# Desktop robot arm kit for classrooms

## Who it is for
- Schools and clubs that teach motion control. Pupils build the arm, program it, take it apart and build it again.
- Product: a screw-together desktop arm with five driven movements (turn, shoulder, elbow, wrist, gripper).

## Targets
- 2,000 kits a year.
- Payload: 30 g, such as a 30 mm block. Gripper opens to at least 60 mm.
- Reach: at least 250 mm from shoulder to grip, lifting the payload there.
- Travel: at least 240° of turn, and 160° at shoulder, elbow and wrist.
- Unloaded joint speed: at least 300°/s.
- A joint blocked at 0.66 N m, at shoulder or gripper, does no damage.
- Standing free, it picks up the payload 150 mm from its turning axis. It may be fastened down for longer reaches.
- Base within 170 × 110 mm. Whole arm under 600 g with its battery.
- A school can add two more driven movements later and keep its frame.

## Must fit
- Our 7.2 V pack: six AAA cells, 46.6 × 26 × 30.8 mm, 80 g, two-pin 3.96 mm connector. It can be seen from outside and changed without tools.
- Our PC lead: three-way 2.54 mm socket, 7.8 × 2.8 × 14 mm.

## Use
- Dry classroom, 10 to 35 °C, lessons with pauses.
- One hand switch cuts power to every drive.
- Assembly with small screwdrivers only.

## Our shop and suppliers
- Moulding, machining, sheet metal, printing and assembly in house. Suppliers for castings, turned parts, gears, circuit boards, motors, cable, rubber and fasteners.

## Design

## What a 30 g block asks of the shoulder
I lay the arm out at 66.6 mm from shoulder to elbow, 109.5 mm to the wrist and about 126 mm on to the pads, 302 mm in all. Stretched out level, I estimate 57 g of upper arm at 33 mm, 49 g of forearm at 120 mm, 84 g of hand at 225 mm, 25 g of jaws at 283 mm and the payload at 302 mm. That is 0.42 N m at the shoulder. The same sum gives 0.28 N m at the elbow and 0.10 N m at the wrist. The blocked joint, 0.66 N m, sizes the structure.

## A servo in every joint
Motors in the base, with rods or cords to the joints, would take four servos of about 26 g off the arm and save some 0.13 N m at the shoulder. But a pupil who adds a joint would have to rework the linkage. I put one and the same servo in all five joints, which makes 10,000 servos a year.

The motor is a bought N20 brushed type: 18,200 rpm at 7.4 V, 3.3 mN m at 1.1 A. The servo board limits it to 1 A, so 3 mN m × 292 × 0.95⁵ gives about 0.68 N m, which I rate at 0.66. At 7.2 V the output turns at 364°/s.

## Five gear stages in a 26 mm case
Four stages would need about 4.1:1 each, so a 9-tooth pinion would drive a 37-tooth output wheel. At module 0.5 its pitch radius is 9.3 mm, and the well at the case's nose has 8.35 mm. Five stages bring the output wheel down to 31 teeth and an 8.1 mm tip radius. The four compound gears stack on two steel pins.

The motor pinion is brass. After it come acetal, glass-filled nylon, glass-filled PBT, nylon and PBT, so no moulded gear in the servo runs against its own material. The output shaft runs in an acetal bush above and a journal in the middle case below. It sits on the shaft of a potentiometer, which reads the joint angle directly.

## Hinges held from both sides
A hinge on the output shaft alone would put every sideways knock into the bush. So each case has a fixed pivot opposite its output. A driven arm goes on the spline and an idle arm on the pivot. The driven arm is 3 mm thick and 11.6 mm wide at its waist; through its holes the section modulus is about 44 mm³, so a blocked joint gives 660 / 44 = 15 MPa.

The turning joint sits on the deck and has no room for a second arm. A ring on the case runs 0.05 mm under the turret plate and stops its tilt at about 12.3 mm radius. The centre screw then takes 0.42 / 0.0123 = 34 N stretched out, and 54 N blocked.

## One plate for most connections
Bent 1 mm aluminium brackets would be stiff, but they hold only 2.5 turns of an M2 thread and would need loose nuts. I use one moulded plate, 26 × 25.4 × 6 mm, with M2 holes on a 20 mm square and screws into two edges. It serves 21 times: deck corners, feet, turret, forearm, hand and gripping pads. In 14 places an acetal star gives it four captive nuts.

## Places for two more movements
Two hollow cases sit in the forearm and the hand. They have a servo's mounting faces, screw holes, spline and pivot, but the spline is fixed. A servo can take the place of either, for a sideways bend or a hand roll. If each swap adds 20 g, the shoulder needs 0.07 N m more, 0.49 in all.

## Two jaws that close on the middle
One moving jaw would push the block sideways against a fixed one. I gear two jaws together 1:1. The driven jaw sits on the servo's output and the other pivots at a rear screw corner of the same case, 22.4 mm away. The pad faces are parallel at 32 mm, close to the 30 mm block.

The gripper's current stops at 0.4 A. That gives 0.27 N m for both jaws, or about 3.7 N a pad at 36.5 mm. Pads 6 mm nearer the pivots would grip a fifth harder, but their heels would open to only 53 mm.

## Keeping the base on the desk
The turning axis stands 62 mm ahead of the deck's centre. In the centre it would displace the controller case and spend 62 mm of reach over the arm's own base. The price is balance, so the feet reach 13 mm ahead of the axis and the battery lies low between the decks.

Each deck is two like ABS panels, 3 mm thick with honeycomb ribs. The battery box and four corner brackets tie the decks together, 43 mm apart. Each foot has two free holes outside the deck for fastening it down.

With the payload at 150 mm the feet alone would leave only about 0.01 N m against tipping. So a bar of 1 mm zinc-plated steel sheet lies on the front feet, and its bent lip stands on the table 19 mm ahead of them and 54 mm to each side. Four M2 screws hold it, and the front feet's free holes go on through it.

## Power and leads
The switch breaks the supply to everything. The controller feeds the turning servo on one bus and the other four on a second. At full reach the second carries about 0.65 + 0.45 + 0.15 + 0.4 = 1.65 A. An electronic fuse holds each bus to 1.8 A to protect the small plugs and leads. How warm they get at that current must be tested.

Flat three-wire leads run mostly outside the links, with spare length at the joints they cross. A hinge turns 105° one way, but only 90° toward its plugs, where the leads need room to bend.

## Moulds
At 2,000 kits there are 42,000 plates and 8,000 deck panels a year, so frames, cases and gears are injection moulded. Frames are PA6-GF30, and the battery box is clear PC so that the pack shows. Moulding asks for draft of about 0.6°, hollowed thick sections and side cores only where screws or snaps enter an edge. The motor pinion is turned and hobbed, and the front bar is cut from sheet and bent once.

## Building and repairing it
Each servo is built round its middle case: motor, potentiometer, board and bottom from below, then pins, gears and top. The lower deck, box sides, corners, feet and front bar follow, then the upper deck with controller and turning servo. At each hinge the driven arm goes on first and the idle arm last, so a link comes off without opening a servo. The leads go into the servos at the end, except at the gripper, where the hand plate covers the plug. The pack slides in behind a snap hatch.

## Check against the brief
- **Volume:** not shown; press and assembly hours for 42,000 plates and 10,000 servos a year must be worked out.
- **Payload at full reach:** 0.42 of 0.66 N m, met for a lift. I take half of stall, 0.33 N m, as continuous, so the arm can't hold that pose. A thermistor cuts the current and the arm gives way.
- **Reach:** met, 302 mm.
- **Gripper:** met. With the jaws 39° open there are 76 mm at the middle of the pads and 53 + 2 × 6 × sin 39° = 60.5 mm at their heel.
- **Travel:** met for each joint on its own, 270° and 195°. With the upper arm leaned fully back, the elbow must bend to clear the controller case. With it leaned far forward, the elbow must straighten to clear the table and the front bar.
- **Speed:** met by calculation at 7.2 V, 364°/s. Near an empty pack's 6 V it's 303°/s before friction, so that must be tested.
- **Blocked joint:** to be tested at shoulder and gripper. I estimate 107 MPa at the output wheel's tooth roots, which leaves little margin. Its nylon pinion sees as much, and moist PA6-GF30 breaks at about 110 MPa, so the third gear needs a stronger material first.
- **Standing free at 150 mm:** to be tested. The elbow stops at 105°, so to reach a block on the table the upper arm leans about 10° forward. On the feet alone about 0.19 N m would then tip it and 0.20 N m hold it, with hardly more to spare sideways. The front bar reaches 19 mm further ahead and adds 0.54 × 9.81 × 0.019 = 0.10 N m. Sideways it moves the tipping line only about 6 mm out, which adds 0.03 N m. With more lean the arm can still tip, and stretched out it does (0.39 against 0.30 N m). Moves must be slow and the pack must stay in. The controller must refuse poses that tip the arm until a teacher confirms that the feet are screwed down; that isn't in the model yet.
- **Base:** met, 169 × 108 mm with the front bar.
- **Mass:** about 545 g of 600 g, estimated, of which the front bar and its screws are 35 g; too close to call until a kit is weighed.
- **Two more movements:** the mechanical places are there. The second bus has only 0.15 A spare at full reach, and the added weight alone takes about 0.17 A at shoulder and elbow. So the add-on set needs a second lead, still to be drawn, that puts all servos past the elbow on the turning servo's bus. With the turn blocked at 1 A the two buses draw 1.65 + 0.17 + 1 = 2.82 A before the new servos' own share. That leaves them 0.18 A of the controller's 3 A fuse, so a larger fuse must be chosen and the current of both buses tested.
- **Pack:** seen and changed without tools, but 31 mm of room for its 30.8 mm height needs its tolerance from the buyer. The four M2 × 8 screws that end flush under it must become M2 × 6.
- **PC lead, switch:** met; the socket's 7.8 × 2.8 mm has a notch of 8 × 3 mm, and the one supply wire is switched.
- **Screwdrivers only:** met. We supply the servos built and the nut inserts pressed in. The turning servo comes on its mount, because the same four screws close its case.
- **Rebuilding:** not shown. A trial must count how often the threads formed in plastic hold, and weak ones need metal inserts.
- **Classroom heat:** a full lesson at 35 °C is still to be run, as torque is cut from 70 °C at the motor.

Other weak spots: there are no brakes, so the arm sags when switched off. The idle pivots, the ring under the turret and the jaws' teeth run glass-filled nylon on glass-filled nylon and will wear, so one side of each pair must change material. PC can crack round formed threads, even weeks later, so screw torque needs a trial in which the box plates stay screwed up for some weeks.

design.py (build123d, millimetres) builds the pieces and their assembly, and ends with product, the parts list, where each made piece names the folder of its shop programs. Its other words: bodies: what moves as one, the first standing still; joins: how the copies of a body hold; joints: a tree, each at 0 in the pose drawn; stops: copies that meet at the end of a range; couples: gears, screws, belts and cables; cables: drawn only; order: each copy with the way it comes from, and how far; show: about six seconds of the product at work; yearly: how many are made in a year; spec: the ratings, loads, sizes and flows of such a product; drives: what moves each axis; tools: tool points with their payload. Part 1 of 3:

FILE: design.py
"""Five-servo desktop arm with a geared gripper, screwed together from moulded frame parts."""
import math
from collections import defaultdict
from functools import cache

from build123d import *


# ---- Pose: degrees from upright and straight; the jaws from parallel
YAW, SHOULDER, ELBOW, WRIST, JAW_OPEN = -1.8, 1.5, 94.2, 53.5, 12
YAW_TRAVEL, PITCH_TRAVEL, JAW_SHUT, JAW_WIDE = 135, 105, -18, 39  # limits of the controller; a servo alone turns 135 each way
PLUG_TRAVEL = 90  # toward the side of its sockets a hinge stops here, where the leads still have 4 mm to bend in before the yoke's plate

# ---- Moulding and screws
DRAFT, PIN_DRAFT, LEAD_IN = 0.6, 0.55, 0.3
GRIP = 0.02  # a light press fit is this tight on each side
M2_PILOT, M2_CLEAR, M2_SINK = 1.6, 2.1, 3.7
EDGE_PILOT, EDGE_CLEAR, EDGE_SINK = 2.1, 2.7, 5.6
M3_PILOT, M3_CLEAR = 2.5, 3.1
GRID = 10  # half the 20 x 20 screw square that all frame parts share
# The kit's own hub, pivot and clip screws take 1.5 to 1.7 d of thread: they hold 275 N or more, and carry 35 N at most.
SCREWS = {  # thread, pitch, length, head diameter, head height, crown radius
    "Screw M2x4": (2, 0.4, 4, 3.4, 0.8, 0.3), "Screw M2x5": (2, 0.4, 5, 3.4, 0.8, 0.3), "Screw M2x6": (2, 0.4, 6, 3.4, 0.8, 0.3),
    "Screw M2x8": (2, 0.4, 8, 3.4, 0.8, 0.3), "Screw M2x10": (2, 0.4, 10, 3.4, 0.8, 0.3), "Screw M2x12": (2, 0.4, 12, 3.4, 0.8, 0.3),
    "Case screw": (2, 0.4, 20, 3.4, 0.8, 0.3), "Edge screw": (2.6, 0.9, 10, 5, 1.7, 1.2), "Pivot screw": (2.6, 0.9, 4, 6.6, 0.8, 0.2),
    "Hub screw": (3, 0.5, 6, 6.6, 0.9, 0.3), "Horn screw": (3, 0.5, 8, 5, 1.7, 1.2)}

# ---- Servo case: z is the output axis, x runs to the rear, the sockets face +y
NOSE, REAR, HALF_W, NOSE_CUT = -9.5, 23, 13, 6.5
SEAT, PAD, PAD_R, PAD_REACH = 12, 13, 7, 8.5  # frames bear on the seats; the pads between them make the case 26 thick
LOW_SEAM, TOP_SEAM = -6, 1.5
CASE_WALL, CASE_SKIN, LOW_THIN = 1.1, 1, 0.06  # the bottom's wall is that much thinner
TOP_POST, LOW_POST = 1.75, 1.92  # radii of the screw posts
FRONT_HOLES = [(0, GRID), (0, -GRID)]
REAR_HOLES = [(2 * GRID, GRID), (2 * GRID, -GRID)]
CASE_HOLES = FRONT_HOLES + REAR_HOLES
SHAFT_D, SHAFT_BORE, SHAFT_END, SPLINE_ROOT, SPLINE_TEETH = 5.8, 5.92, 15.2, 5, 16
PIVOT_END, PIVOT_BORE, PIVOT_PLAY = 15.8, 6, 0.2
VENTS, VENT_W, VENT_TOP = [6 + 2 * k for k in range(5)], 1, -7.2
SOCKET_X, SOCKET_W, SOCKET_H, SOCKET_DEEP, SOCKET_MOUTH = (7.6, 14.4), 6, 3.7, 5.5, 12.8
PLUG_W, PLUG_H, PLUG_IN, PLUG_OUT, PIN_PITCH = 4.6, 2.3, 3.5, 2, 1.5  # JST ZH
SOCKET_LEGS, LEG_D, LEG_HOLE, LEG_LONG = 4.5, 0.5, 0.7, 1.3  # behind the mouth; legs are cropped 0.5 under the board

# ---- Inside the servo: gears of 292 to 1 on two pins, motor, potentiometer and board
STAGES = [(0.4, 9, 31), (0.4, 10, 29), (0.4, 11, 28), (0.4, 9, 30), (0.5, 9, 31)]  # module, pinion, wheel, from the motor on
PRESSURE_ANGLE, SHIFT, PINION_ADDENDUM, ROOT_ROUND, BACKLASH = 25, 0.3, 0.9, 0.3, 0.05
CENTRES = [m * (a + b) / 2 for m, a, b in STAGES]
MAIN_BEARING, IDLER_BEARING, MOTOR_BEARING = 32, -33.5, -106.5  # degrees: output to main pin, on to idler pin, on to motor
MAIN_PIN = Vector(CENTRES[4], 0).rotate(Axis.Z, MAIN_BEARING)
IDLER_PIN = MAIN_PIN + Vector(CENTRES[3], 0).rotate(Axis.Z, IDLER_BEARING)
MOTOR_AT = IDLER_PIN + Vector(CENTRES[0], 0).rotate(Axis.Z, MOTOR_BEARING)
# The servo's moulds hold pins and bores to 0.02, as such gearboxes need; every mesh keeps a contact ratio over 1 with its centres 0.1 apart.
# The tooth roots of the last two stages see 67 MPa at the arm's full load and 107 stalled, when the main pin bends 0.03 at 300 MPa.
LIP_H, LIP_W, LIP_PLAY, GEAR_DECK, GEAR_WELL = 1, 0.9, 0.03, -4.3, 8.35
MAIN_PIN_D, MAIN_PIN_LONG, MAIN_PIN_FOOT = 2, 20, -7.8
IDLER_PIN_D, IDLER_PIN_LONG, IDLER_PIN_FOOT = 1.5, 12, -0.6
PIN_GRIP = 0.01  # of its diameter: so tight is a pin in its lower seat
PIN_PLAY, FLOAT_DOWN, FLOAT_UP = 0.06, 0.05, 0.1  # a stack of gears floats 0.2 in all; wheels that overlap lie 0.3 apart
OUTPUT_FACE, OUTPUT_WEB, OUTPUT_RIM, OUTPUT_FOOT, COLLAR_D = (-4.1, 2.4), (-1.6, 0.2), 5.7, -4.9, 6.8
GEAR_LEVELS = {4: (-4.15, 2.7, 6.3), 3: (2.55, 6.6, 8), 2: (6.35, 8.3, 9.2), 1: (8.05, 9.5, 10.4)}  # by the stage that it drives: foot of pinion, foot of wheel, top
GATE_AT, GATE_DIMPLE_D, GATE_DIMPLE_H = (3.7, 0), 1.8, 0.3
BUSH_D, BUSH_FLANGE_D, BUSH_FOOT, BUSH_SEAT = 8, 9.4, 9.8, 10.6
SERVO_BOARD_Z, SERVO_BOARD_T = -10.3, 0.8
BOARD_TOP = SERVO_BOARD_Z + SERVO_BOARD_T
MOTOR_D, MOTOR_FLAT, MOTOR_LONG, MOTOR_FACE, MOTOR_SHAFT, ARMATURE_D = 12, 10, 15, 5.7, 1, 7.4  # N20
MOTOR_FOOT = MOTOR_FACE - MOTOR_LONG  # 0.2 over the board, for the can's tolerance
FRONT_BOSS, REAR_BOSS, LUG_REACH, LUG_LONG, LUG_HOLE = (4, 0.7), (5, 1.2), 4.3, 1.5, 1.7  # N20: bosses across and high, solder lugs
MOTOR_LUGS = [(MOTOR_AT.X + s * LUG_REACH, MOTOR_AT.Y) for s in (1, -1)]
PINION_Z, PINION_HUB_D, PINION_BORE = (6.9, 8.5, 10.4), 2.6, 0.95  # foot of hub, foot of teeth, top
POT_W, POT_H, POT_SHAFT, POT_FLAT, POT_END, POT_HOLE = 9, 4, 3, 1, -1, 1.1
POT_TOP = BOARD_TOP + POT_H
POT_FEET = [(-5.9, 2.5 * k) for k in (-1, 0, 1)]
SERVO_BOARD = [(-8, 5.6), (-6.1, 7.5), (2.6, 7.5), (2.6, 11.6), (17.5, 11.6), (17.5, 9.2), (19.2, 7.5), (21.4, 7.5)]  # one half

# ---- Joint plate and its nut insert
PLATE_T, PLATE_FLOOR, PLATE_EDGE, PLATE_CORE, LUG_W, LUG_END, BOSS_R = 6, 2, 13, 18.6, 7, 12.3, 2.7
NUT_D, STAR_T, STAR_RELIEF, STAR_ARM, HORN_CIRCLE = 3.6, 1.2, 0.2, 2.2, 12
NUT_SEAT_D, HORN_SCREW_SEAT, LUG_POCKET, LUG_NOTCH = 5.6, 1.2, 10.9, (4.9, 2)
TAB_FACE, TAB_T, TAB_FOOT, TAB_BARB, TAB_CATCH = 10.75, 1, 3.2, 0.5, 4.55
PRONG, PRONG_TIP, PRONG_TAPER = (LUG_W / 2, 6), 10.5, 3  # a frame's two keys and the plate's lug share one taper; the edge screw draws them GRIP tight

# ---- Horns, yoke arms and frames, in the servo's coordinates
HUB, HORN_FACE, HORN_R, HUB_SCREW_SEAT = 13.2, 16, 8, 16.1
HORN_BOSS_D, HORN_BOSS_H, HORN_HEAD_SEAT = 3.5, 1.5, 14.2
ARM_LONG, ARM_IN, ARM_OUT, ARM_R, ARM_WAIST, ARM_FOOT = 20, 14, 17, 7, 5.8, 15.5
ARM_HOLES, CLIP_AT = [(x, y) for x in (11, 18) for y in (-3.6, 3.6)], 14.5
FRAME_FACE, FRAME_PAD, FRAME_LIP, FRAME_HALF, FRAME_END = 13.6, 15, 10.2, 14.1, 9
UPPER_ARM, JOINT_FRAME_SCREW, HAND_FRAME_SCREW = 66.6, 28.5, 19
SPACER_T, SPACER_REAR, SPACER_WALL = 7, 33, 1.2
SUPPORT_R, SUPPORT_SKIRT = 12.4, 8
DUMMY_POST, DUMMY_SIDE, DUMMY_REAR = 2.3, 9.6, 19.6
DUMMY_WALL, DUMMY_PEGS = 1.3, [(-5, 0), (15.5, 0)]
CLIP_H, CLIP_T, CLIP_LOBE = 3, 1.4, 4

# ---- Jaws: they turn about the servo's output and one of its rear corners
JAW_MODULE, JAW_TEETH, JAW_BACKLASH, JAW_R, JAW_T = 0.8, 28, 0.25, 12, 2.5
JAW_PAD, JAW_TIP, JAW_FOOT, JAW_CLOCK = 36.5, 43.5, 16.8, 16.5
JAW_LEAN = math.degrees(math.atan2(GRID, 2 * GRID))

# ---- Body
PANEL_W, PANEL_LONG, PANEL_T, PANEL_SKIN, PANEL_CUT, PANEL_NOTCH = 92, 56, 3, 1.2, 8, 9
ROWS, COLUMNS, CELL_PITCH, CELL_RIB = [12, 22, 32, 42, 52], (10, 22, 42), 10.6, 1
CORNER_X, CORNER_Y = COLUMNS[1] + GRID, ROWS[3]
DECK_GAP, BOX_LONG, BOX_W, BOX_WALL, BOX_RIM, BOX_SCREW_X = 43, 69, 28, 1.5, 6, 14
BOX_HOLES = [(a * COLUMNS[1], b * ROWS[0]) for a in (1, -1) for b in (1, -1)]
HATCH_W, HOOK_LONG, HOOK_W, HOOK_T, HOOK_BARB, HOOK_NOSE, HOOK_LEAN = 27.8, 11, 5, 1.1, 0.7, 3, 0.08
BOX_MOUTH, FINGER_W, FINGER_Y = 0.8, 16, (4, 12.5)  # lead-in of the box sides, and the opening under the hatch's tab
BRACKET_W, BRACKET_T, RING_Z, RING_D, RING_BORE, RING_H = 24, 1.6, 25, 23, 14.4, 3.8
LOW_DECK = PLATE_T + PANEL_T
TOP_DECK = LOW_DECK + DECK_GAP + PANEL_T
YAW_Y = -ROWS[4] - GRID
BAR_T, BAR_W, BAR_FRONT, BAR_REAR = 1, 108, -PLATE_EDGE - 19, 2  # front and rear are measured from the middle of the front feet

# ---- Controller case, z from the top deck
SHELL_WALL, SHELL_SEAM, SHELL_TOP, SHELL_FLAT, SHELL_EAVE = 1.6, 12, 29.5, 15, 16.4
SHELL_FRONT, SHELL_REAR, SHELL_NOSE, SHELL_HALF, SHELL_WAIST = -20.5, 56, 34.5, 42.5, 8
COVER_SCREWS, WELL_FLOOR = [(28.5, -14), (-28.5, -14)], 14
TAIL_SCREWS, TAIL_SEAT, TAIL_LUG = [(10, 9), (-10, 9)], SHELL_REAR - 0.3, 49.4  # x and z in the rear wall
TOWERS, TOWER_ROOT, TOWER_TIP = (6.5, 36.5), 21, 34
DIMPLES, ROOF_STEP, ROOF_ARC, SHELL_BLEND = [(0, 23), (0, 43)], 0.3, 9, 3
WINDOW_X, WINDOW_W, WINDOW_H, SLOT_Y, SLOT_LONG, SLOT_H = 22, 10, 3, 32, 19, 1.8
LOCK_HEAD, LOCK_BORE = 15, 12  # the bore passes the harness's VH plug, 10.5 across its corners
SWITCH_PLATE_W, SWITCH_PLATE_H, SWITCH_PLATE_T, SWITCH_EARS, SWITCH_TRAVEL = 28, 15.5, 4.5, 9.5, 3
PC_W, PC_H, PC_LONG, PC_PITCH, PC_EARS_W, PC_EARS = 7.8, 2.8, 14, 2.54, 10.4, (1.7, 3)  # socket of the PC lead; its ears lie behind the wall
PACK_LONG, PACK_W, PACK_H, PACK_PLUG = 46.6, 26, 30.8, (28.4, 4)  # six staggered AAA cells
VH_W, VH_DEEP, VH_BASE, VH_PINS, VH_MATED, VH_PITCH, VH_PIN = 7.9, 7.4, 3.2, 9.4, 16.5, 3.96, 1.14  # JST VH
BOARD_W, BOARD_LONG, BOARD_T, BOARD_Y, BOARD_Z = 35, 30, 1.6, 28, 4.9
BOARD_HOLES = [(a * 14.7, b * 12.2) for a in (1, -1) for b in (1, -1)]
PORTS = [(x, y) for x in (-13.6, 13.6) for y in (-6.75, -2.25, 2.25, 6.75)] + [(x, y) for x in (-7.5, 7.5) for y in (12.3, -12.3)]
ARM_PORT, YAW_PORT, PC_PORT, POWER_AT = 0, 4, 11, (0, -11)

CUT = Mode.SUBTRACT


# ======== Features that many pieces share
def layer(sketch, z0, z1, draft=0, mode=Mode.ADD):
    """Extrudes a sketch from z0 to z1, narrowing toward z1 by the draft."""
    faces = [Pos(0, 0, z0) * f for f in sketch.faces()]
    extrude([f if f.normal_at().Z * (z1 - z0) > 0 else -f for f in faces], amount=abs(z1 - z0), taper=draft, mode=mode)


def rounds(points, d, z0, z1, draft=0, mode=Mode.ADD):
    """Round bosses or holes from z0 to z1."""
    with Locations(*[Pos(*tuple(p)[:2], (z0 + z1) / 2) * Rot(180 * (z1 < z0), 0, 0) for p in points]):
        if draft:
            Cone(d / 2, d / 2 - abs(z1 - z0) * math.tan(math.radians(draft)), abs(z1 - z0), mode=mode)
        else:
            Cylinder(d / 2, abs(z1 - z0), mode=mode)


def holes(points, d, z0, z1):
    rounds(points, d, z0, z1, mode=CUT)


def deep_holes(points, d, mouth, end):
    """Cored holes with draft; d is their size half way down."""
    rounds(points, d + abs(end - mouth) * math.tan(math.radians(PIN_DRAFT)), mouth, end, PIN_DRAFT, CUT)


def meeting_holes(points, d, near, far):
    """Long through holes, cored from both ends; the pin from the near end is a little thicker, so that the two shut on a flat."""
    deep_holes(points, d + 0.06, near, (near + far) / 2)
    deep_holes(points, d - 0.02, far, (near + far) / 2)


def lead_in(points, d, mouth, inward, size=LEAD_IN):
    """Chamfers the mouth of holes that run from there up (1) or down (-1)."""
    rounds(points, d + 2 * size, mouth, mouth + inward * (size + 0.1), 45, CUT)


def outline(points, radius=0):
    with BuildSketch() as s:
        turning = sum(a[0] * b[1] - a[1] * b[0] for a, b in zip(points, points[1:] + points[:1]))
        Polygon(*(points if turning > 0 else points[::-1]), align=None)
        if radius:
            fillet(s.vertices(), radius)
    return s.sketch


def rect(xs, ys, radius=0):
    return outline([(xs[0], ys[0]), (xs[1], ys[0]), (xs[1], ys[1]), (xs[0], ys[1])], radius)


def both_sides(half):
    """A list of corners above the x axis, closed by its mirror image."""
    return half + [(x, -y) for x, y in reversed(half)]


def circle_of(d, count, start=0):
    return [polar(d / 2, start + 360 * k / count) for k in range(count)]


def polar(r, degrees):
    return r * math.cos(math.radians(degrees)), r * math.sin(math.radians(degrees))


def square_of(half):
    return [(a * half, b * half) for a in (1, -1) for b in (1, -1)]


def teeth(module, count, shift=0, backlash=BACKLASH, addendum=1, start=0, angle=20, root_round=0):
    """Involute spur teeth; the first is centred on the angle start. Shift, addendum and the depth of a fully rounded root are in modules."""
    pressure, pitch = math.radians(angle), module * count / 2
    base, root, tip = pitch * math.cos(pressure), pitch + module * (shift - 1.25), pitch + module * (shift + addendum)
    thick = module * (math.pi / 2 + 2 * shift * math.tan(pressure)) - backlash / 2

    def half(r):
        a = math.acos(min(base / r, 1))
        return math.degrees(thick / (2 * pitch) + math.tan(pressure) - pressure - math.tan(a) + a)

    foot = max(base, root + root_round * module)
    flank = [foot, (foot + tip) / 2, tip]
    edges = []
    for k in range(count):
        at, gap = start + 360 * k / count, start + 360 * (k + 0.5) / count
        edges += [Edge.make_three_point_arc(*[polar(r, at + side * half(r)) for r in flank]) for side in (-1, 1)]
        edges.append(Edge.make_line(polar(tip, at - half(tip)), polar(tip, at + half(tip))))
        feet = at + half(foot), 2 * gap - at - half(foot)
        if root_round:
            edges.append(Edge.make_three_point_arc(polar(foot, feet[0]), polar(root, gap), polar(foot, feet[1])))
        else:
            edges += [Edge.make_line(polar(root, a), polar(foot, a)) for a in feet if foot > root]
            edges.append(Edge.make_line(*[polar(root, a) for a in feet]))
    face = Face(Wire(edges))
    return Sketch([face if face.normal_at().Z > 0 else -face])


def pinion(stage):
    return teeth(*STAGES[stage][:2], SHIFT, addendum=PINION_ADDENDUM, angle=PRESSURE_ANGLE, root_round=ROOT_ROUND)


def wheel(stage):
    return teeth(STAGES[stage][0], STAGES[stage][2], -SHIFT, angle=PRESSURE_ANGLE, root_round=ROOT_ROUND)


def spline(tight=0):
    return outline([polar((SPLINE_ROOT if k % 2 else SHAFT_D) / 2 - tight, 180 * k / SPLINE_TEETH) for k in range(2 * SPLINE_TEETH)])


def serration():
    """The splined end of a shaft, with its lead-in."""
    with BuildPart() as p:
        layer(spline(), HUB, SHAFT_END)
        rounds([(0, 0)], SHAFT_D + 2 * (SHAFT_END - HUB - LEAD_IN), HUB, SHAFT_END, 45, Mode.INTERSECT)
    return p.part


def spline_socket():
    """A hub's socket: the centre screw draws it onto the spline, tight on every flank."""
    layer(spline(GRIP), HUB, SHAFT_END, mode=CUT)
    lead_in([(0, 0)], SPLINE_ROOT - 2 * GRIP, HUB, 1, 0.5)


def plate_keys(place, root=PLATE_EDGE):
    """Two keys that straddle a joint plate's lug, and the hole for its edge screw; the plate's thickness lies along x of place."""
    for s in (1, -1):
        layer(place * rect((-PLATE_T / 2 + 0.3, PLATE_T / 2 - 0.3), (s * PRONG[0], s * PRONG[1]), 0.5), root, PRONG_TIP, PRONG_TAPER)
    holes([place.position], EDGE_CLEAR, PRONG_TIP, 20)


# ======== Servo
def servo_outline(inset=0):
    cut = NOSE_CUT - inset * (2 - math.sqrt(2))
    with BuildSketch() as s:
        add(outline(both_sides([(NOSE + inset, HALF_W - inset - cut), (NOSE + inset + cut, HALF_W - inset), (REAR - inset, HALF_W - inset)])))
        fillet(s.vertices().filter_by_position(Axis.X, NOSE, 0), 4 - inset)
        fillet(s.vertices().group_by(Axis.X)[-1], 2 - inset)
    return s.sketch


def motor_section(play=0):
    with BuildSketch() as s:
        Circle(MOTOR_D / 2 + play)
        Rectangle(2 * MOTOR_D, MOTOR_FLAT + 2 * play, mode=Mode.INTERSECT)
    return s.sketch


def servo_inside(post, inset=0):
    """The room inside the case, less the four screw posts."""
    with BuildSketch() as s:
        add(servo_outline(CASE_WALL + inset))
        r = post + inset
        for k in (1, -1):
            add(rect((-r, r), (k * (GRID - r), k * 2 * HALF_W), r - 0.1), mode=CUT)
            add(rect((2 * GRID - r, 2 * REAR), (k * (GRID - r), k * 2 * HALF_W), r), mode=CUT)
            add(rect((NOSE, 0), (k * (GRID - 0.1), k * 2 * HALF_W)), mode=CUT)
    return s.sketch


def servo_pad(play=0):
    with BuildSketch() as s:
        with Locations((PAD_REACH / 2, 0)):
            SlotCenterToCenter(PAD_REACH, 2 * (PAD_R + play))
    return s.sketch


def make_servo_top():
    roof, main_seat, idler_seat = SEAT - CASE_SKIN, GEAR_LEVELS[1][2] + 0.3, GEAR_LEVELS[1][2] + FLOAT_UP
    with BuildPart() as p:
        layer(servo_outline(), TOP_SEAM, SEAT, DRAFT)
        chamfer(p.edges().group_by(Axis.Z)[-1], 0.4)
        layer(servo_pad(), SEAT, PAD)
        holes([(11.5, 0)], 1.6, PAD - 0.4, PAD)
        layer(servo_inside(TOP_POST), TOP_SEAM, roof, DRAFT, CUT)
        rounds([(0, 0)], BUSH_FLANGE_D + 0.6, roof, BUSH_SEAT)
        rounds([MAIN_PIN], 4.4, roof, main_seat)
        rounds([MAIN_PIN + Vector(polar(2.3, a)) for a in (90, 200)], 1.6, roof, GEAR_LEVELS[2][2] + FLOAT_UP)  # keep the first gear down
        rounds([IDLER_PIN], 3.6, roof, idler_seat)
        for at, d, mouth, end in ((MAIN_PIN, MAIN_PIN_D, main_seat, MAIN_PIN_FOOT + MAIN_PIN_LONG), (IDLER_PIN, IDLER_PIN_D, idler_seat, IDLER_PIN_FOOT + IDLER_PIN_LONG)):
            holes([at], d + GRIP, mouth, end + 0.1)
            lead_in([at], d + GRIP, mouth, 1)
        holes([(0, 0)], BUSH_D, BUSH_SEAT, PAD)
        lead_in([(0, 0)], BUSH_D, BUSH_SEAT, 1)
        meeting_holes(CASE_HOLES, M2_PILOT, TOP_SEAM, SEAT)
    return p.part


def socket_span():
    return rect((SOCKET_X[0] - SOCKET_W / 2 - 0.1, SOCKET_X[1] + SOCKET_W / 2 + 0.1), (SOCKET_MOUTH - SOCKET_DEEP - 0.1, HALF_W + 0.5))


def pot_section(play=0):
    half = POT_W / 2 + play
    return rect((-half, half), (-half, half), 1 + play)


@cache
def servo_middle_room():
    """The pockets that are entered from below: motor, potentiometer and the relief over the sockets."""
    mouth = LOW_SEAM - 2 * LIP_H
    with BuildPart() as p:
        layer(Pos(MOTOR_AT) * motor_section(-GRIP / 2), LOW_SEAM, MOTOR_FACE)
        layer(Pos(MOTOR_AT) * motor_section(LEAD_IN), LOW_SEAM, LOW_SEAM + 0.8, 22)
        layer(pot_section(-GRIP), mouth, POT_TOP)
        layer(pot_section(LEAD_IN), mouth, mouth + 0.9, 22)
        layer(socket_span(), LOW_SEAM, BOARD_TOP + SOCKET_H + 0.1)
    return p.part


def case_lips(post, play):
    """Three lips that bear on a case half's walls and screw posts."""
    rear, side, span = REAR - CASE_WALL, HALF_W - CASE_WALL, GRID - post - play
    front = [rect((post + play, 4.3), (s * (side - LIP_W), s * (side - play))) for s in (1, -1)]
    return [*front, rect((rear - LIP_W, rear - play), (-span, span))]


def make_servo_middle():
    """The upper lips locate the top case, and with it the pins' upper seats; the bottom case is pressed onto the lower ones."""
    room, pocket = servo_middle_room(), MOTOR_AT.Y + MOTOR_FLAT / 2 + 1
    rear, side = REAR - CASE_WALL - LIP_W, HALF_W - CASE_WALL - LIP_W
    upper_lips, lower_lips = case_lips(TOP_POST, LIP_PLAY), case_lips(LOW_POST, -LOW_THIN - GRIP)
    with BuildSketch() as bay:
        add(rect((3, rear), (pocket, 7.3), 1) + rect((3, 17.3), (pocket, side), 1))
        add(rect((IDLER_PIN.X - 1.9, IDLER_PIN.X + 1.9), (MOTOR_AT.Y, IDLER_PIN.Y + 1.9), 1.8), mode=CUT)
        add(rect((IDLER_PIN.X - 0.5, IDLER_PIN.X + 0.5), (IDLER_PIN.Y, HALF_W)), mode=CUT)  # rib of the idler pin's tower
    to_motor = Rot(0, 0, math.degrees(math.atan2(MOTOR_AT.Y, MOTOR_AT.X)))
    with BuildPart() as p:
        layer(servo_outline(), LOW_SEAM, TOP_SEAM, DRAFT)
        layer(bay.sketch, TOP_SEAM, GEAR_DECK, DRAFT, CUT)
        rounds([(0, 0)], 2 * GEAR_WELL, TOP_SEAM, GEAR_DECK, DRAFT, CUT)
        layer(to_motor * rect((0, 12), (-2.3, 2.3)), TOP_SEAM, GEAR_DECK, DRAFT, CUT)
        rounds([(4.4, -9.4), (19.7, -2.7)], 2, TOP_SEAM, GEAR_DECK, DRAFT, CUT)
        for lips, root, tip in ((upper_lips, TOP_SEAM, TOP_SEAM + LIP_H), (lower_lips, LOW_SEAM, LOW_SEAM - LIP_H)):
            for lip in lips:
                layer(lip, root, (root + tip) / 2)
                layer(lip, (root + tip) / 2, tip, 20)
        rounds([(0, 0)], 8.6, GEAR_DECK, OUTPUT_WEB[0] - FLOAT_DOWN)  # lower journal and thrust face of the output gear
        rounds([MAIN_PIN], 3.4, GEAR_DECK, GEAR_LEVELS[4][0] - FLOAT_DOWN)
        rounds([MAIN_PIN], 3.7, LOW_SEAM, MAIN_PIN_FOOT - 0.8)
        rounds([IDLER_PIN], 3.6, TOP_SEAM, GEAR_LEVELS[3][0] - FLOAT_DOWN)
        for xs, ys in (((-7, -4), (-2.4, -0.2)), ((4, 7), (-0.6, 1.6))):  # claws over the motor's face
            layer(Pos(MOTOR_AT) * rect(xs, ys), TOP_SEAM, MOTOR_FACE + 0.8, DRAFT)
        layer(pot_section(1.1), LOW_SEAM, LOW_SEAM - 2 * LIP_H)
        add(room, mode=CUT)
        for at, d, mouth, foot in ((MAIN_PIN, MAIN_PIN_D, GEAR_LEVELS[4][0], MAIN_PIN_FOOT), (IDLER_PIN, IDLER_PIN_D, GEAR_LEVELS[3][0], IDLER_PIN_FOOT)):
            holes([at], d * (1 - PIN_GRIP), foot, mouth)
            lead_in([at], d * (1 - PIN_GRIP), mouth - FLOAT_DOWN, -1)
        holes([(0, 0)], SHAFT_BORE, POT_TOP, OUTPUT_WEB[0])
        lead_in([(0, 0)], SHAFT_BORE, OUTPUT_WEB[0] - FLOAT_DOWN, -1)
        deep_holes(CASE_HOLES, M2_CLEAR + 0.05, TOP_SEAM, LOW_SEAM)
    return p.part


@cache
def servo_bottom_room():
    with BuildPart() as p:
        layer(servo_inside(LOW_POST, -LOW_THIN), LOW_SEAM, CASE_SKIN - SEAT, DRAFT)
    return p.part


def socket_window():
    with BuildPart() as p:
        layer(socket_span(), LOW_SEAM, BOARD_TOP - 0.1, DRAFT)
    return p.part


def make_servo_bottom():
    room, window = servo_bottom_room(), socket_window()
    with BuildPart() as p:
        layer(servo_outline(), LOW_SEAM, -SEAT, DRAFT)
        chamfer(p.edges().group_by(Axis.Z)[0], 0.4)
        layer(servo_pad(), -SEAT, -PAD)
        layer(rect((10, 13.5), (-0.5, 0.5), 0.45), -PAD, 0.4 - PAD, mode=CUT)
        rounds([(0, 0)], SHAFT_D, -PAD, -PIVOT_END)
        chamfer(p.edges().group_by(Axis.Z)[0], 0.3)
        add(room, mode=CUT)
        rounds([(-3, 4), (-3, -4), (4, 0), (5, -9), (19, 0), (11, 10)], 2, CASE_SKIN - SEAT, SERVO_BOARD_Z)  # the board rests on these
        add(window, mode=CUT)
        for x in VENTS:
            layer(rect((x - VENT_W / 2, x + VENT_W / 2), (-2 * HALF_W, CASE_WALL + 0.3 - HALF_W)), -SEAT, VENT_TOP, mode=CUT)
        deep_holes([(0, 0)], EDGE_PILOT, -PIVOT_END, CASE_SKIN - SEAT)
        deep_holes(CASE_HOLES, M2_CLEAR + 0.05, -SEAT, LOW_SEAM)
    return p.part


def compound_gear(stage, pin):
    """The pinion of this stage under the wheel of the one before; the gate's scar lies sunk in a dimple."""
    foot, step, top = GEAR_LEVELS[stage]
    with BuildPart() as p:
        layer(pinion(stage), foot, step)
        layer(wheel(stage - 1), step, top)
        holes([(0, 0)], pin + PIN_PLAY, foot, top)
        lead_in([(0, 0)], pin + PIN_PLAY, foot, 1)
        rounds([GATE_AT], GATE_DIMPLE_D, top, top - GATE_DIMPLE_H, 30, CUT)
    return p.part


def make_input_gear():
    return compound_gear(1, IDLER_PIN_D)


def make_first_gear():
    return compound_gear(2, MAIN_PIN_D)


def make_second_gear():
    return compound_gear(3, IDLER_PIN_D)


def make_third_gear():
    return compound_gear(4, MAIN_PIN_D)


def pot_shaft_section(play=0):
    with BuildSketch() as s:
        Circle(POT_SHAFT / 2 + play)
        add(rect((POT_FLAT + play, POT_SHAFT), (-POT_SHAFT, POT_SHAFT)), mode=CUT)
    return s.sketch


def make_output_gear():
    """Pressed onto the potentiometer's shaft; its collar runs under the flange of the bush."""
    end = serration()
    with BuildPart() as p:
        layer(wheel(4), *OUTPUT_FACE)
        for face, web in zip(OUTPUT_FACE, OUTPUT_WEB):
            rounds([(0, 0)], 2 * OUTPUT_RIM, face, web, DRAFT, CUT)
        rounds([(0, 0)], SHAFT_D, OUTPUT_FOOT, HUB)
        chamfer(p.edges().group_by(Axis.Z)[0], LEAD_IN)
        rounds([(0, 0)], COLLAR_D, OUTPUT_WEB[1], BUSH_FOOT - FLOAT_UP, DRAFT)
        add(end)
        deep_holes([(0, 0)], M3_PILOT, SHAFT_END, SHAFT_END - 7)
        layer(pot_shaft_section(-GRIP), OUTPUT_FOOT, POT_END + 0.5, mode=CUT)
        layer(pot_shaft_section(LEAD_IN), OUTPUT_FOOT, OUTPUT_FOOT + 0.9, 22, CUT)
        layer(pot_shaft_section(-0.1), POT_END + 0.5, SHAFT_END - 8.5, 1, CUT)
    return p.part


def make_output_bush():
    """Pushed into the top case from inside, up to its flange; the seat closes its bore by 0.02, which leaves 0.1 on the shaft."""
    with BuildPart() as p:
        rounds([(0, 0)], BUSH_D + GRIP, BUSH_SEAT, PAD)
        chamfer(p.edges().group_by(Axis.Z)[-1], LEAD_IN)
        rounds([(0, 0)], BUSH_FLANGE_D, BUSH_FOOT, BUSH_SEAT)
        holes([(0, 0)], SHAFT_BORE, BUSH_FOOT, PAD)
        lead_in([(0, 0)], SHAFT_BORE, BUSH_FOOT, 1, 0.2)
    return p.part


def make_gear_pin(d, length):
    with BuildPart() as p:
        rounds([(0, 0)], d, 0, length)
        chamfer(p.edges().filter_by(GeomType.CIRCLE), d / 10)
    return p.part


def make_motor():
    with BuildPart() as p:
        layer(motor_section(), MOTOR_FOOT, MOTOR_FACE)
        rounds([(0, 0)], FRONT_BOSS[0], MOTOR_FACE, MOTOR_FACE + FRONT_BOSS[1])
        rounds([(0, 0)], REAR_BOSS[0], MOTOR_FOOT, MOTOR_FOOT - REAR_BOSS[1])
        for s in (1, -1):
            layer(Pos(s * LUG_REACH, 0) * rect((-0.15, 0.15), (-0.6, 0.6)), MOTOR_FOOT, MOTOR_FOOT - LUG_LONG)
        holes([(0, 0)], ARMATURE_D + 0.4, MOTOR_FOOT + 3, MOTOR_FACE - 1)
        holes([(0, 0)], MOTOR_SHAFT + 0.04, MOTOR_FOOT - REAR_BOSS[1], MOTOR_FACE + FRONT_BOSS[1])
    return p.part


def make_motor_rotor():
    with BuildPart() as p:
        rounds([(0, 0)], MOTOR_SHAFT, MOTOR_FOOT - REAR_BOSS[1] + 0.2, PINION_Z[2])
        chamfer(p.edges().group_by(Axis.Z)[-1], 0.15)
        rounds([(0, 0)], ARMATURE_D, MOTOR_FOOT + 3.05, MOTOR_FACE - 1.05)
    return p.part


def make_motor_pinion():
    """Pressed onto the bare motor, whose shaft stands on an anvil in the rear boss, until the flat ram meets the shaft's end."""
    foot, step, top = PINION_Z
    with BuildPart() as p:
        layer(pinion(0), step, top)
        rounds([(0, 0)], PINION_HUB_D, foot, step)
        holes([(0, 0)], PINION_BORE, foot, top)
        lead_in([(0, 0)], PINION_BORE, foot, 1)
    return p.part


def make_potentiometer():
    with BuildPart() as p:
        layer(pot_section(), BOARD_TOP, POT_TOP)
        for x, y in POT_FEET:
            layer(rect((x - 0.15, -POT_W / 2), (y - 0.35, y + 0.35)), BOARD_TOP + 0.4, BOARD_TOP + 0.7)
            layer(rect((x - 0.15, x + 0.15), (y - 0.35, y + 0.35)), BOARD_TOP + 0.4, BOARD_TOP - LEG_LONG)
        holes([(0, 0)], POT_SHAFT + 0.06, POT_TOP - 3, POT_TOP)
    return p.part


def make_potentiometer_shaft():
    with BuildPart() as p:
        rounds([(0, 0)], POT_SHAFT, POT_TOP - 2.95, POT_TOP)
        layer(pot_shaft_section(), POT_TOP, POT_END)
    return p.part


def socket_legs(x):
    return [(x + k * PIN_PITCH, SOCKET_MOUTH - SOCKET_LEGS) for k in (-1, 0, 1)]


def make_servo_board():
    """It goes over the lugs of motor and potentiometer when these are in their pockets."""
    with BuildPart() as p:
        layer(outline(both_sides(SERVO_BOARD), 0.8), 0, SERVO_BOARD_T)
        holes([MOTOR_AT], REAR_BOSS[0] + 0.5, 0, SERVO_BOARD_T)
        holes(MOTOR_LUGS, LUG_HOLE, 0, SERVO_BOARD_T)
        holes(POT_FEET, POT_HOLE, 0, SERVO_BOARD_T)
        holes([leg for x in SOCKET_X for leg in socket_legs(x)], LEG_HOLE, 0, SERVO_BOARD_T)
    return p.part


def make_socket():
    """Upright three-pin socket, 1.5 mm pitch (JST ZH); the mouth is at z = 0 and its two cut corners key the plug."""
    with BuildPart() as p:
        layer(rect((-SOCKET_W / 2, SOCKET_W / 2), (-SOCKET_H / 2, SOCKET_H / 2)), -SOCKET_DEEP, 0)
        layer(plug_section(), -PLUG_IN, 0, mode=CUT)
    return p.part


def make_servo_socket():
    """The side-entry type of the same socket, with legs that go through the board."""
    housing = make_socket()
    with BuildPart() as p:
        add(housing)
        with Locations(*[Pos(k * PIN_PITCH, -(SOCKET_H + LEG_LONG) / 2, -SOCKET_LEGS) * Rot(90, 0, 0) for k in (-1, 0, 1)]):
            Cylinder(LEG_D / 2, LEG_LONG)
    return p.part


def plug_section(tight=0):
    w, h = PLUG_W / 2 + tight, PLUG_H / 2
    return outline([(-w, -h), (w, -h), (w, h - 0.6), (w - 0.6, h), (0.6 - w, h), (-w, h - 0.6)])


def make_plug():
    with BuildPart() as p:
        layer(plug_section(0.02), -PLUG_IN, 0)
        layer(rect((-SOCKET_W / 2, SOCKET_W / 2), (-1.6, 1.6), 0.4), 0, PLUG_OUT)
    return p.part


# ======== Dummy servo: a hollow case with a fixed spline
def dummy_outline():
    with BuildSketch() as s:
        add(outline(both_sides([(NOSE, HALF_W - NOSE_CUT), (-1.5, GRID + 1), (2, DUMMY_SIDE), (DUMMY_REAR, DUMMY_SIDE)])))
        with Locations(*CASE_HOLES):
            Circle(DUMMY_POST)
        fillet(s.vertices().filter_by_position(Axis.X, 1, 2 * REAR), 1.5)
    return s.sketch


def dummy_half(side):
    w = DUMMY_WALL
    room = outline(both_sides([(NOSE + w, HALF_W - NOSE_CUT - 0.8), (-4, DUMMY_SIDE - 2.2), (3, DUMMY_SIDE - 2.2), (4, DUMMY_SIDE - w),
                               (16, DUMMY_SIDE - w), (DUMMY_REAR - w, DUMMY_SIDE - 3.6)]), 1)
    with BuildPart() as p:
        layer(dummy_outline(), 0, side * SEAT, DRAFT)
        rounds([(0, 0)], 2 * PAD_R, side * SEAT, side * PAD)
        layer(room, 0, side * (SEAT - 1.8), DRAFT, CUT)
        for s in (1, -1):  # shallow fields leave a cross of ribs on the face
            layer(outline([(6, s * 12), (11, s * 3.4), (16, s * 12)], 1), side * SEAT, side * (SEAT - 0.7), mode=CUT)
        layer(outline([(REAR, -7), (14.5, 0), (REAR, 7)], 1), side * SEAT, side * (SEAT - 0.7), mode=CUT)
        rounds(DUMMY_PEGS, 3.4, side * (SEAT - 1.8), 0, DRAFT)
        holes([(10.5, 0)], 3.6, -PAD, PAD)
    return p.part


def make_dummy_upper():
    half, end = dummy_half(1), serration()
    with BuildPart() as p:
        add(half)
        rounds([(0, 0)], SHAFT_D, SEAT, SHAFT_END - 7, DRAFT)
        rounds([(0, 0)], SHAFT_D, SEAT, HUB)
        add(end)
        deep_holes([(0, 0)], M3_PILOT, SHAFT_END, SHAFT_END - 7)
        holes(DUMMY_PEGS, 1.5, 0, 3)
        meeting_holes(CASE_HOLES, M2_PILOT, 0, SEAT)
    return p.part


def make_dummy_lower():
    half = dummy_half(-1)
    with BuildPart() as p:
        add(half)
        rounds([(0, 0)], SHAFT_D, -PAD, -PIVOT_END)
        chamfer(p.edges().group_by(Axis.Z)[0], 0.3)
        rounds(DUMMY_PEGS, 1.4, 0, 2)
        deep_holes([(0, 0)], EDGE_PILOT, -PIVOT_END, 1.8 - SEAT)
        meeting_holes(CASE_HOLES, M2_CLEAR + 0.05, 0, -SEAT)
    return p.part


# ======== Frame parts
def lug_notch():
    """The notch in a side lug, open toward the horn face; across and up."""
    return Pos(0, LUG_NOTCH[0] - PLATE_T / 2) * SlotOverall(PLATE_T, LUG_NOTCH[1], rotation=90, mode=Mode.PRIVATE)


def make_joint_plate():
    """Flower-shaped plate: the horn face is z = 0, the edge screws run along x."""
    mid = PLATE_T / 2
    flank = [(x, LUG_W / 2 + GRIP + (PLATE_EDGE - x) * math.tan(math.radians(PRONG_TAPER))) for x in (PLATE_CORE / 2 - 0.5, PLATE_EDGE - LEAD_IN)]
    lug = outline(both_sides(flank + [(PLATE_EDGE, LUG_W / 2 - LEAD_IN)]))
    with BuildSketch() as flower:
        Rectangle(PLATE_CORE, PLATE_CORE)
        Rectangle(LUG_W, 2 * LUG_END)
        with Locations(*square_of(GRID)):
            Circle(BOSS_R)
        fillet(flower.vertices().filter_by(lambda v: abs(v.Y) > LUG_END - 0.1 and abs(v.X) < LUG_W), 1.6)
    with BuildPart() as p:
        layer(flower.sketch, mid, PLATE_T, DRAFT)
        layer(flower.sketch, mid, 0, DRAFT)
        for turn in (0, 180):  # without draft, so that a frame's keys bear on the whole flank
            layer(Rot(0, 0, turn) * lug, 0, PLATE_T)
        holes([(0, 0)], 8.2, 0, 0.4)
        rounds([(0, 0)], 5.2, 0, 0.4)  # the centre screw clamps through this land
        holes([(0, 0)], NUT_SEAT_D, HORN_SCREW_SEAT, PLATE_T)
        holes([(0, 0)], M3_CLEAR, 0, PLATE_T)
        holes(square_of(GRID), NUT_D, PLATE_FLOOR, PLATE_T)
        holes(square_of(GRID) + circle_of(HORN_CIRCLE, 2, 90), M2_CLEAR, 0, PLATE_T)
        holes(circle_of(HORN_CIRCLE, 4, 45), M2_PILOT, 0, PLATE_T)
        for s in (1, -1):
            layer(rect((-2.2, 2.2), (s * 4.4, s * LUG_POCKET), 1), PLATE_T, PLATE_FLOOR - 0.6, DRAFT, CUT)
            for k in (1, -1):
                layer(rect((s * 6.3, s * 8.2), (k * 2.6, k * 7), 0.6), PLATE_T, PLATE_FLOOR, DRAFT, CUT)
            layer(rect((s * 7, s * 11), (-1, 1), 0.9), 0, 0.5, mode=CUT)
        with BuildSketch(Plane.YZ):
            with Locations((0, mid)):
                Circle(EDGE_PILOT / 2)
        extrude(amount=PLATE_EDGE, both=True, mode=CUT)
        with BuildSketch(Plane.XZ.offset(-LUG_END), Plane.XZ.offset(LUG_END)):
            add(lug_notch())
        extrude(amount=1.6, both=True, mode=CUT)
    return p.part


def make_nut_insert():
    """Star whose four pegs are the nuts of a joint plate's corners; in the plate's coordinates."""
    barb = [(TAB_FACE, TAB_FOOT), (TAB_FACE + TAB_BARB, TAB_CATCH - 0.25), (TAB_FACE + TAB_BARB, TAB_CATCH), (TAB_FACE, TAB_CATCH)]
    with BuildSketch() as star:
        Circle(4.3)
        for turn in (45, -45):
            Rectangle(2 * GRID * math.sqrt(2), STAR_ARM, rotation=turn)
        SlotOverall(2 * GRID + 2, STAR_ARM)
        Rectangle(STAR_ARM, 2 * TAB_FACE)
        with Locations(*square_of(GRID), *circle_of(HORN_CIRCLE, 4, 45)):
            Circle(1.95)
    with BuildPart() as p:
        layer(star.sketch, PLATE_T + STAR_RELIEF, PLATE_T + STAR_T)  # clear of the plate, so that the pegs seat on its floor
        for s in (1, -1):  # tabs whose barbs snap into the slots of the plate's side lugs
            layer(rect((-STAR_ARM / 2, STAR_ARM / 2), (s * (TAB_FACE - TAB_T), s * TAB_FACE)), TAB_FOOT, PLATE_T + STAR_RELIEF)
            extrude(Plane.YZ * outline([(s * y, z) for y, z in barb]), amount=0.6, both=True)
        rounds(square_of(GRID), NUT_D + 0.08, PLATE_FLOOR + 0.3, PLATE_T + STAR_RELIEF)
        rounds(square_of(GRID), NUT_D - 0.05, PLATE_FLOOR + 0.3, PLATE_FLOOR, 35)
        holes([(0, 0)], 5.4, 0, 2 * PLATE_T)
        holes(square_of(GRID), M2_PILOT, 0, 2 * PLATE_T)
        holes(circle_of(HORN_CIRCLE, 4, 45), M2_PILOT, 0, 2 * PLATE_T)
    return p.part


def make_plate_horn():
    """Carries a joint plate; its four M2 screws lie sunk in the underside."""
    with BuildPart() as p:
        rounds([(0, 0)], 2 * HORN_R, HUB, HORN_FACE)
        for turn in (45, 135, 225, 315):
            layer(Rot(0, 0, turn) * rect(((HORN_CIRCLE - M2_SINK) / 2, 2 * HORN_R), (-M2_SINK / 2, M2_SINK / 2), 1.7), HUB, HORN_HEAD_SEAT, mode=CUT)
        holes(circle_of(HORN_CIRCLE, 4, 45), M2_CLEAR, HUB, HORN_FACE)  # M2 on a 12 mm circle
        spline_socket()
        holes([(0, 0)], M3_CLEAR, HUB, HORN_FACE)
    return p.part


def horn_disc():
    """A jaw's horn: four bosses reach into the jaw plate, key it, and give each screw 4 mm of thread."""
    rounds([(0, 0)], 2 * HORN_R, HUB, HORN_FACE)
    rounds(circle_of(HORN_CIRCLE, 4, 45), HORN_BOSS_D, HORN_FACE, HORN_FACE + HORN_BOSS_H)
    holes(circle_of(HORN_CIRCLE, 4, 45), M2_PILOT, HUB, HORN_FACE + HORN_BOSS_H)  # M2 on a 12 mm circle
    holes(circle_of(HORN_CIRCLE - 1, 4), 2.4, HUB, HORN_FACE - 1.2)


def pivot_bore(head, top):
    """Runs on a pivot boss, with a lead-in, and with end play under the head of the pivot screw."""
    holes([(0, 0)], PIVOT_BORE, HUB, top)
    rounds([(0, 0)], PIVOT_BORE + 0.6, HUB, HUB + 0.4, 45, CUT)
    holes([(0, 0)], head, PIVOT_END - PIVOT_PLAY, top)


def make_splined_horn():
    with BuildPart() as p:
        horn_disc()
        spline_socket()
        holes([(0, 0)], M3_CLEAR, HUB, HORN_FACE)
    return p.part


def make_free_horn():
    with BuildPart() as p:
        horn_disc()
        pivot_bore(7.2, HORN_FACE)
    return p.part


def yoke_arm():
    """What the driven and the idle arm share: x runs from the axis to the joint plate."""
    end, screw = ARM_LONG + PLATE_T, ARM_LONG + PLATE_T / 2
    with BuildSketch() as side:
        add(outline(both_sides([(0, ARM_WAIST), (13, ARM_WAIST), (18, ARM_R), (end, ARM_R)])))
        Circle(ARM_R)
        fillet(side.vertices().filter_by_position(Axis.X, 1, ARM_LONG), 6)
        fillet(side.vertices().group_by(Axis.X)[-1], 1.5)
    with BuildPart() as p:
        layer(side.sketch, ARM_IN, ARM_OUT)
        fillet(p.edges().group_by(Axis.Z)[-1], 0.8)
        rounds([(0, 0)], 10, HUB, ARM_IN)
        layer(rect((ARM_LONG, end), (-ARM_R, ARM_R), 1.5), PLATE_EDGE, ARM_IN)
        layer(rect((screw - EDGE_SINK / 2, end + 5), (-EDGE_SINK / 2, EDGE_SINK / 2), 2.5), ARM_FOOT, ARM_OUT, mode=CUT)
        for s in (1, -1):
            layer(rect((5.8, 9.2), (s * 0.6, s * 4.6), 0.6), ARM_IN, ARM_IN + 1.5, mode=CUT)
            layer(rect((12.8, 16.2), (s * 1.9, s * 4.7), 0.6), ARM_IN, ARM_IN + 1.5, mode=CUT)
        plate_keys(Pos(screw, 0))
        holes(ARM_HOLES + [(CLIP_AT, 0)], M2_PILOT, PLATE_EDGE, ARM_OUT)
    return p.part


def make_driven_arm():
    arm = yoke_arm()
    with BuildPart() as p:
        add(arm)
        spline_socket()
        holes([(0, 0)], M3_CLEAR, HUB, ARM_OUT)
        holes([(0, 0)], 7, HUB_SCREW_SEAT, ARM_OUT)
    return p.part


def make_idle_arm():
    arm = yoke_arm()
    with BuildPart() as p:
        add(arm)
        pivot_bore(8.4, ARM_OUT)
    return p.part


def make_flat_frame():
    """Joins two servos tail to tail; x runs from the first one's axis. The spare holes give the other spacings."""
    ends = (FRAME_END, UPPER_ARM - FRAME_END)
    with BuildPart() as p:
        layer(rect(ends, (-FRAME_HALF, FRAME_HALF), 0.4), FRAME_FACE, FRAME_LIP)
        layer(rect((0, UPPER_ARM), (-HALF_W - 0.1, HALF_W + 0.1)), FRAME_LIP, SEAT, mode=CUT)
        for place in (Pos(0, 0), Pos(UPPER_ARM, 0) * Rot(0, 0, 180)):
            layer(place * servo_pad(0.4), FRAME_LIP, FRAME_FACE, mode=CUT)
        used = [(x, s * GRID) for x in (2 * GRID, UPPER_ARM - 2 * GRID) for s in (1, -1)]
        spare = [(x, s * GRID) for x in (12, 31, 36) for s in (1, -1)]
        holes(used + spare + [(23, 0)], M2_CLEAR, FRAME_LIP, FRAME_FACE)
        holes(spare, M2_SINK, FRAME_FACE - 0.6, FRAME_FACE)
    return p.part


def make_joint_frame():
    """Ties the tail of a servo to a joint plate."""
    with BuildPart() as p:
        layer(rect((2 * GRID - 3.3, JOINT_FRAME_SCREW + PLATE_T / 2), (-HALF_W, HALF_W), 1.5), SEAT, FRAME_PAD)
        chamfer(p.edges().group_by(Axis.Z)[-1], 0.3)
        layer(rect((JOINT_FRAME_SCREW - PLATE_T / 2 - 1.5, 2 * REAR), (-2 * HALF_W, 2 * HALF_W)), SEAT, PLATE_EDGE, mode=CUT)
        layer(rect((0, REAR), (-2 * HALF_W, 2 * HALF_W)), FRAME_PAD - 0.4, FRAME_PAD, mode=CUT)
        plate_keys(Pos(JOINT_FRAME_SCREW, 0))
        holes(REAR_HOLES, M2_SINK + 0.3, FRAME_FACE, FRAME_PAD)
        holes(REAR_HOLES, M2_CLEAR, SEAT, FRAME_PAD)
        holes([(2 * GRID, 0)], M2_PILOT, SEAT, FRAME_PAD)
    return p.part


def make_hand_frame_left():
    """Ties the socket side of the gripper servo to a joint plate."""
    top, low = HAND_FRAME_SCREW + PLATE_T / 2, PAD_R + 0.3
    with BuildPart() as p:
        layer(outline([(-HALF_W, top), (-HALF_W, 13.5), (-5, low), (REAR, low), (REAR, 12), (12, top)], 1.5), SEAT, FRAME_FACE)
        layer(rect((-HALF_W, 12), (13.8, top), 1.5), PLATE_EDGE, FRAME_PAD)
        layer(rect((-2 * HALF_W, PLATE_EDGE + 0.3), (top - PLATE_T - 1.4, 2 * top)), SEAT, PLATE_EDGE, mode=CUT)
        holes([(0, 0)], 2 * HORN_R + 0.5, SEAT, FRAME_PAD)
        plate_keys(Pos(0, HAND_FRAME_SCREW) * Rot(0, 0, 90))
        holes([FRONT_HOLES[0], REAR_HOLES[0]], M2_CLEAR, SEAT, FRAME_PAD)
        holes([(GRID, GRID)], M2_PILOT, SEAT, FRAME_PAD)
    return p.part


def make_hand_frame_right():
    left = make_hand_frame_left()
    with BuildPart() as p:
        add(mirror(left, Plane.XZ, mode=Mode.PRIVATE))
    return p.part


def cradle(plan, inside, bosses, side):
    """An open box under a servo; side is its profile in x and z."""
    low = -SEAT - SPACER_T
    with BuildPart() as p:
        layer(plan, -SEAT, low, DRAFT)
        layer(inside, low, -FRAME_FACE, DRAFT, CUT)
        rounds(bosses, 4.8, -FRAME_FACE, low, DRAFT)
        extrude(Plane.XZ * outline(side), amount=2 * HALF_W, both=True, mode=Mode.INTERSECT)
        layer(servo_pad(0.3), low, -SEAT, mode=CUT)
        holes(CASE_HOLES, M2_CLEAR, low, -SEAT)
        deep_holes(bosses, M2_PILOT, low, -SEAT)
    return p.part


def make_bottom_spacer():
    low, w = -SEAT - SPACER_T, SPACER_WALL

    def plan(i):
        return outline(both_sides([(NOSE + i, HALF_W - NOSE_CUT - 0.4 * i), (NOSE + NOSE_CUT + 0.4 * i, HALF_W + 0.1 - i), (SPACER_REAR - i, HALF_W + 0.1 - i)]), 2 - i)

    box = cradle(plan(0), plan(w), [(x, s * GRID) for x in (GRID, 3 * GRID) for s in (1, -1)],
                 [(NOSE - 1, 0), (NOSE - 1, low + 3.5), (5, low), (2 * REAR, low), (2 * REAR, 0)])
    with BuildPart() as p:
        add(box)
        layer(rect((REAR + 1, SPACER_REAR - 2), (-6.5, 6.5), 1), low, -SEAT, mode=CUT)
    return p.part

def make_offset_mount():
    low, w = -SEAT - SPACER_T, SPACER_WALL
    return cradle(rect((-HALF_W, REAR), (-HALF_W - 0.1, HALF_W + 0.1), 1.5), rect((w - HALF_W, REAR - w + 0.1), (w - HALF_W - 0.1, HALF_W + 0.1 - w), 0.6),
                  square_of(GRID), [(-2 * HALF_W, 0), (-2 * HALF_W, low), (HALF_W, low), (REAR + 1, low + 4.5), (REAR + 1, 0)])


def make_supporter():
    """Ring under a joint plate that takes the tilt of a joint carried from one side."""
    top = HORN_FACE - 0.05
    with BuildPart() as p:
        rounds([(0, 0)], 2 * SUPPORT_R, SUPPORT_SKIRT, top, DRAFT)
        layer(servo_outline(-0.15), SUPPORT_SKIRT, SEAT, DRAFT, CUT)
        layer(rect((-5.5, REAR), (-2 * HALF_W, 2 * HALF_W)), SUPPORT_SKIRT, SEAT, mode=CUT)
        layer(rect((1.5, REAR - 0.3), (-SUPPORT_R - 0.2, SUPPORT_R + 0.2), 2), SEAT, FRAME_FACE)
        layer(servo_pad(0.3), SEAT, FRAME_FACE, mode=CUT)
        rounds([(0, 0)], 2 * HORN_R + 1.8, SEAT, top, DRAFT, CUT)
        holes(REAR_HOLES, M2_CLEAR, SEAT, top)
    return p.part


def jaw_plate(phase):
    """x runs along the finger and y away from the other jaw; phase sets the teeth a quarter pitch either way."""
    inner, top, pad_y = JAW_R - PLATE_T, HORN_FACE + JAW_T, JAW_R - PLATE_T / 2
    with BuildSketch() as back:
        Circle(JAW_R)
        add(outline([(0, 0), (-20, 5), (-20, 20), (20, 20), (20, 1)]), mode=Mode.INTERSECT)
    with BuildSketch() as finger:
        add(outline([(0, 0), (10, 0), (14, inner), (JAW_TIP, inner), (JAW_TIP, JAW_R), (0, JAW_R)]))
        fillet(finger.vertices().sort_by_distance((14, inner))[0], 7)
        fillet(finger.vertices().group_by(Axis.X)[-1], 0.8)
    with BuildPart() as p:
        layer(teeth(JAW_MODULE, JAW_TEETH, backlash=JAW_BACKLASH, addendum=0.9, start=270 + phase * 90 / JAW_TEETH), HORN_FACE, top)
        layer(back.sketch, HORN_FACE, top)
        layer(finger.sketch, HORN_FACE, top)
        layer(rect((2 * JAW_PAD - JAW_TIP, JAW_TIP), (inner, JAW_R), 0.8), PLATE_EDGE, HORN_FACE)
        rounds([(JAW_PAD, pad_y)], PLATE_T + 1, PLATE_EDGE, JAW_FOOT, DRAFT)
        extrude(Plane.XZ * outline([(JAW_PAD - 14, top), (JAW_PAD - 4, JAW_FOOT), (2 * JAW_TIP, JAW_FOOT), (2 * JAW_TIP, top)]), amount=2 * JAW_R, both=True, mode=CUT)
        plate_keys(Pos(JAW_PAD, pad_y) * Rot(0, 0, 90))
        holes([(0, 0)], 7, HORN_FACE, top)
        holes([(JAW_R, 7.5)], M2_PILOT, HORN_FACE, top)
        holes(circle_of(HORN_CIRCLE, 8, JAW_CLOCK), M2_CLEAR, HORN_FACE, top)
        holes(circle_of(HORN_CIRCLE, 8, JAW_CLOCK), HORN_BOSS_D + 0.15, HORN_FACE, HORN_FACE + HORN_BOSS_H)
    return p.part


def make_jaw_plate_a():
    return jaw_plate(1)


def make_jaw_plate_b():
    other = jaw_plate(-1)
    with BuildPart() as p:
        add(mirror(other, Plane.XZ, mode=Mode.PRIVATE))
    return p.part


def make_jaw_pivot():
    """Stub axle of the upper jaw, screwed to a rear corner of the gripper servo"""
    with BuildPart() as p:
        rounds([(0, 0)], 8, SEAT, PAD)
        rounds([(0, 0)], SHAFT_D, PAD, PIVOT_END)
        chamfer(p.edges().group_by(Axis.Z)[-1], 0.3)
        holes([(0, 0)], M2_SINK, FRAME_FACE, PIVOT_END)
        holes([(0, 0)], M2_CLEAR, SEAT, PIVOT_END)
    return p.part


def make_cable_clip():
    with BuildSketch() as cross:
        Circle(2.4)
        for turn in (45, -45):
            Rectangle(2 * CLIP_LOBE * math.sqrt(2), 2.4, rotation=turn)
        with Locations(*square_of(CLIP_LOBE)):
            Circle(1.8)
    with BuildPart() as p:
        layer(cross.sketch, CLIP_H - CLIP_T, CLIP_H)
        rounds([(0, 0)], 3.8, 0, CLIP_H)
        holes([(0, 0)], M2_CLEAR, 0, CLIP_H)
    return p.part


def make_corner_bracket():
    """In the coordinates of its lower joint plate's edge: x is up, z outward."""
    span, face = DECK_GAP - PLATE_T, PLATE_EDGE + BRACKET_T
    ring = [(RING_Z, 0)]
    with BuildPart() as p:
        layer(rect((-PLATE_T / 2 + 0.1, span + PLATE_T / 2 - 0.1), (-BRACKET_W / 2, BRACKET_W / 2), 1), PLATE_EDGE, face)
        layer(rect((PLATE_T / 2 + STAR_T + 0.2, span - PLATE_T / 2 - STAR_T - 0.2), (-BRACKET_W / 2, BRACKET_W / 2), 1), PLATE_EDGE - 0.8, PLATE_EDGE)
        layer(rect((-PLATE_T / 2 + 0.1, 4), (-GRID, GRID), 0.6), face, face + 0.5)
        rounds(ring, RING_D, face, PLATE_EDGE + RING_H)
        holes(ring, RING_D - 2.6, face, PLATE_EDGE + RING_H)
        rounds(ring, RING_BORE + 2.6, face, PLATE_EDGE + RING_H)
        for turn in (45, 135, 225, 315):
            layer(Pos(RING_Z, 0) * Rot(0, 0, turn) * rect((RING_BORE / 2 + 1, RING_D / 2 - 1), (-0.5, 0.5)), face, PLATE_EDGE + RING_H - 0.4)
        layer(rect((-PLATE_T, EDGE_SINK / 2), (-EDGE_SINK / 2, EDGE_SINK / 2), 2.5), face, face + 0.5, mode=CUT)
        holes([(span, 0)], EDGE_SINK, face, PLATE_EDGE + RING_H)
        rounds(ring, RING_BORE + 0.2, PLATE_EDGE + RING_H, PLATE_EDGE - 0.8, DRAFT, CUT)
        for x in (0, span):
            plate_keys(Pos(x, 0))
        holes([(6.5, GRID), (6.5, -GRID)], M2_PILOT, 0, face)
    return p.part


# ======== Body
def panel_holes():
    return [(s * x, y) for x in COLUMNS for y in ROWS for s in (1, -1) if (x, y) != (COLUMNS[0], ROWS[0])]
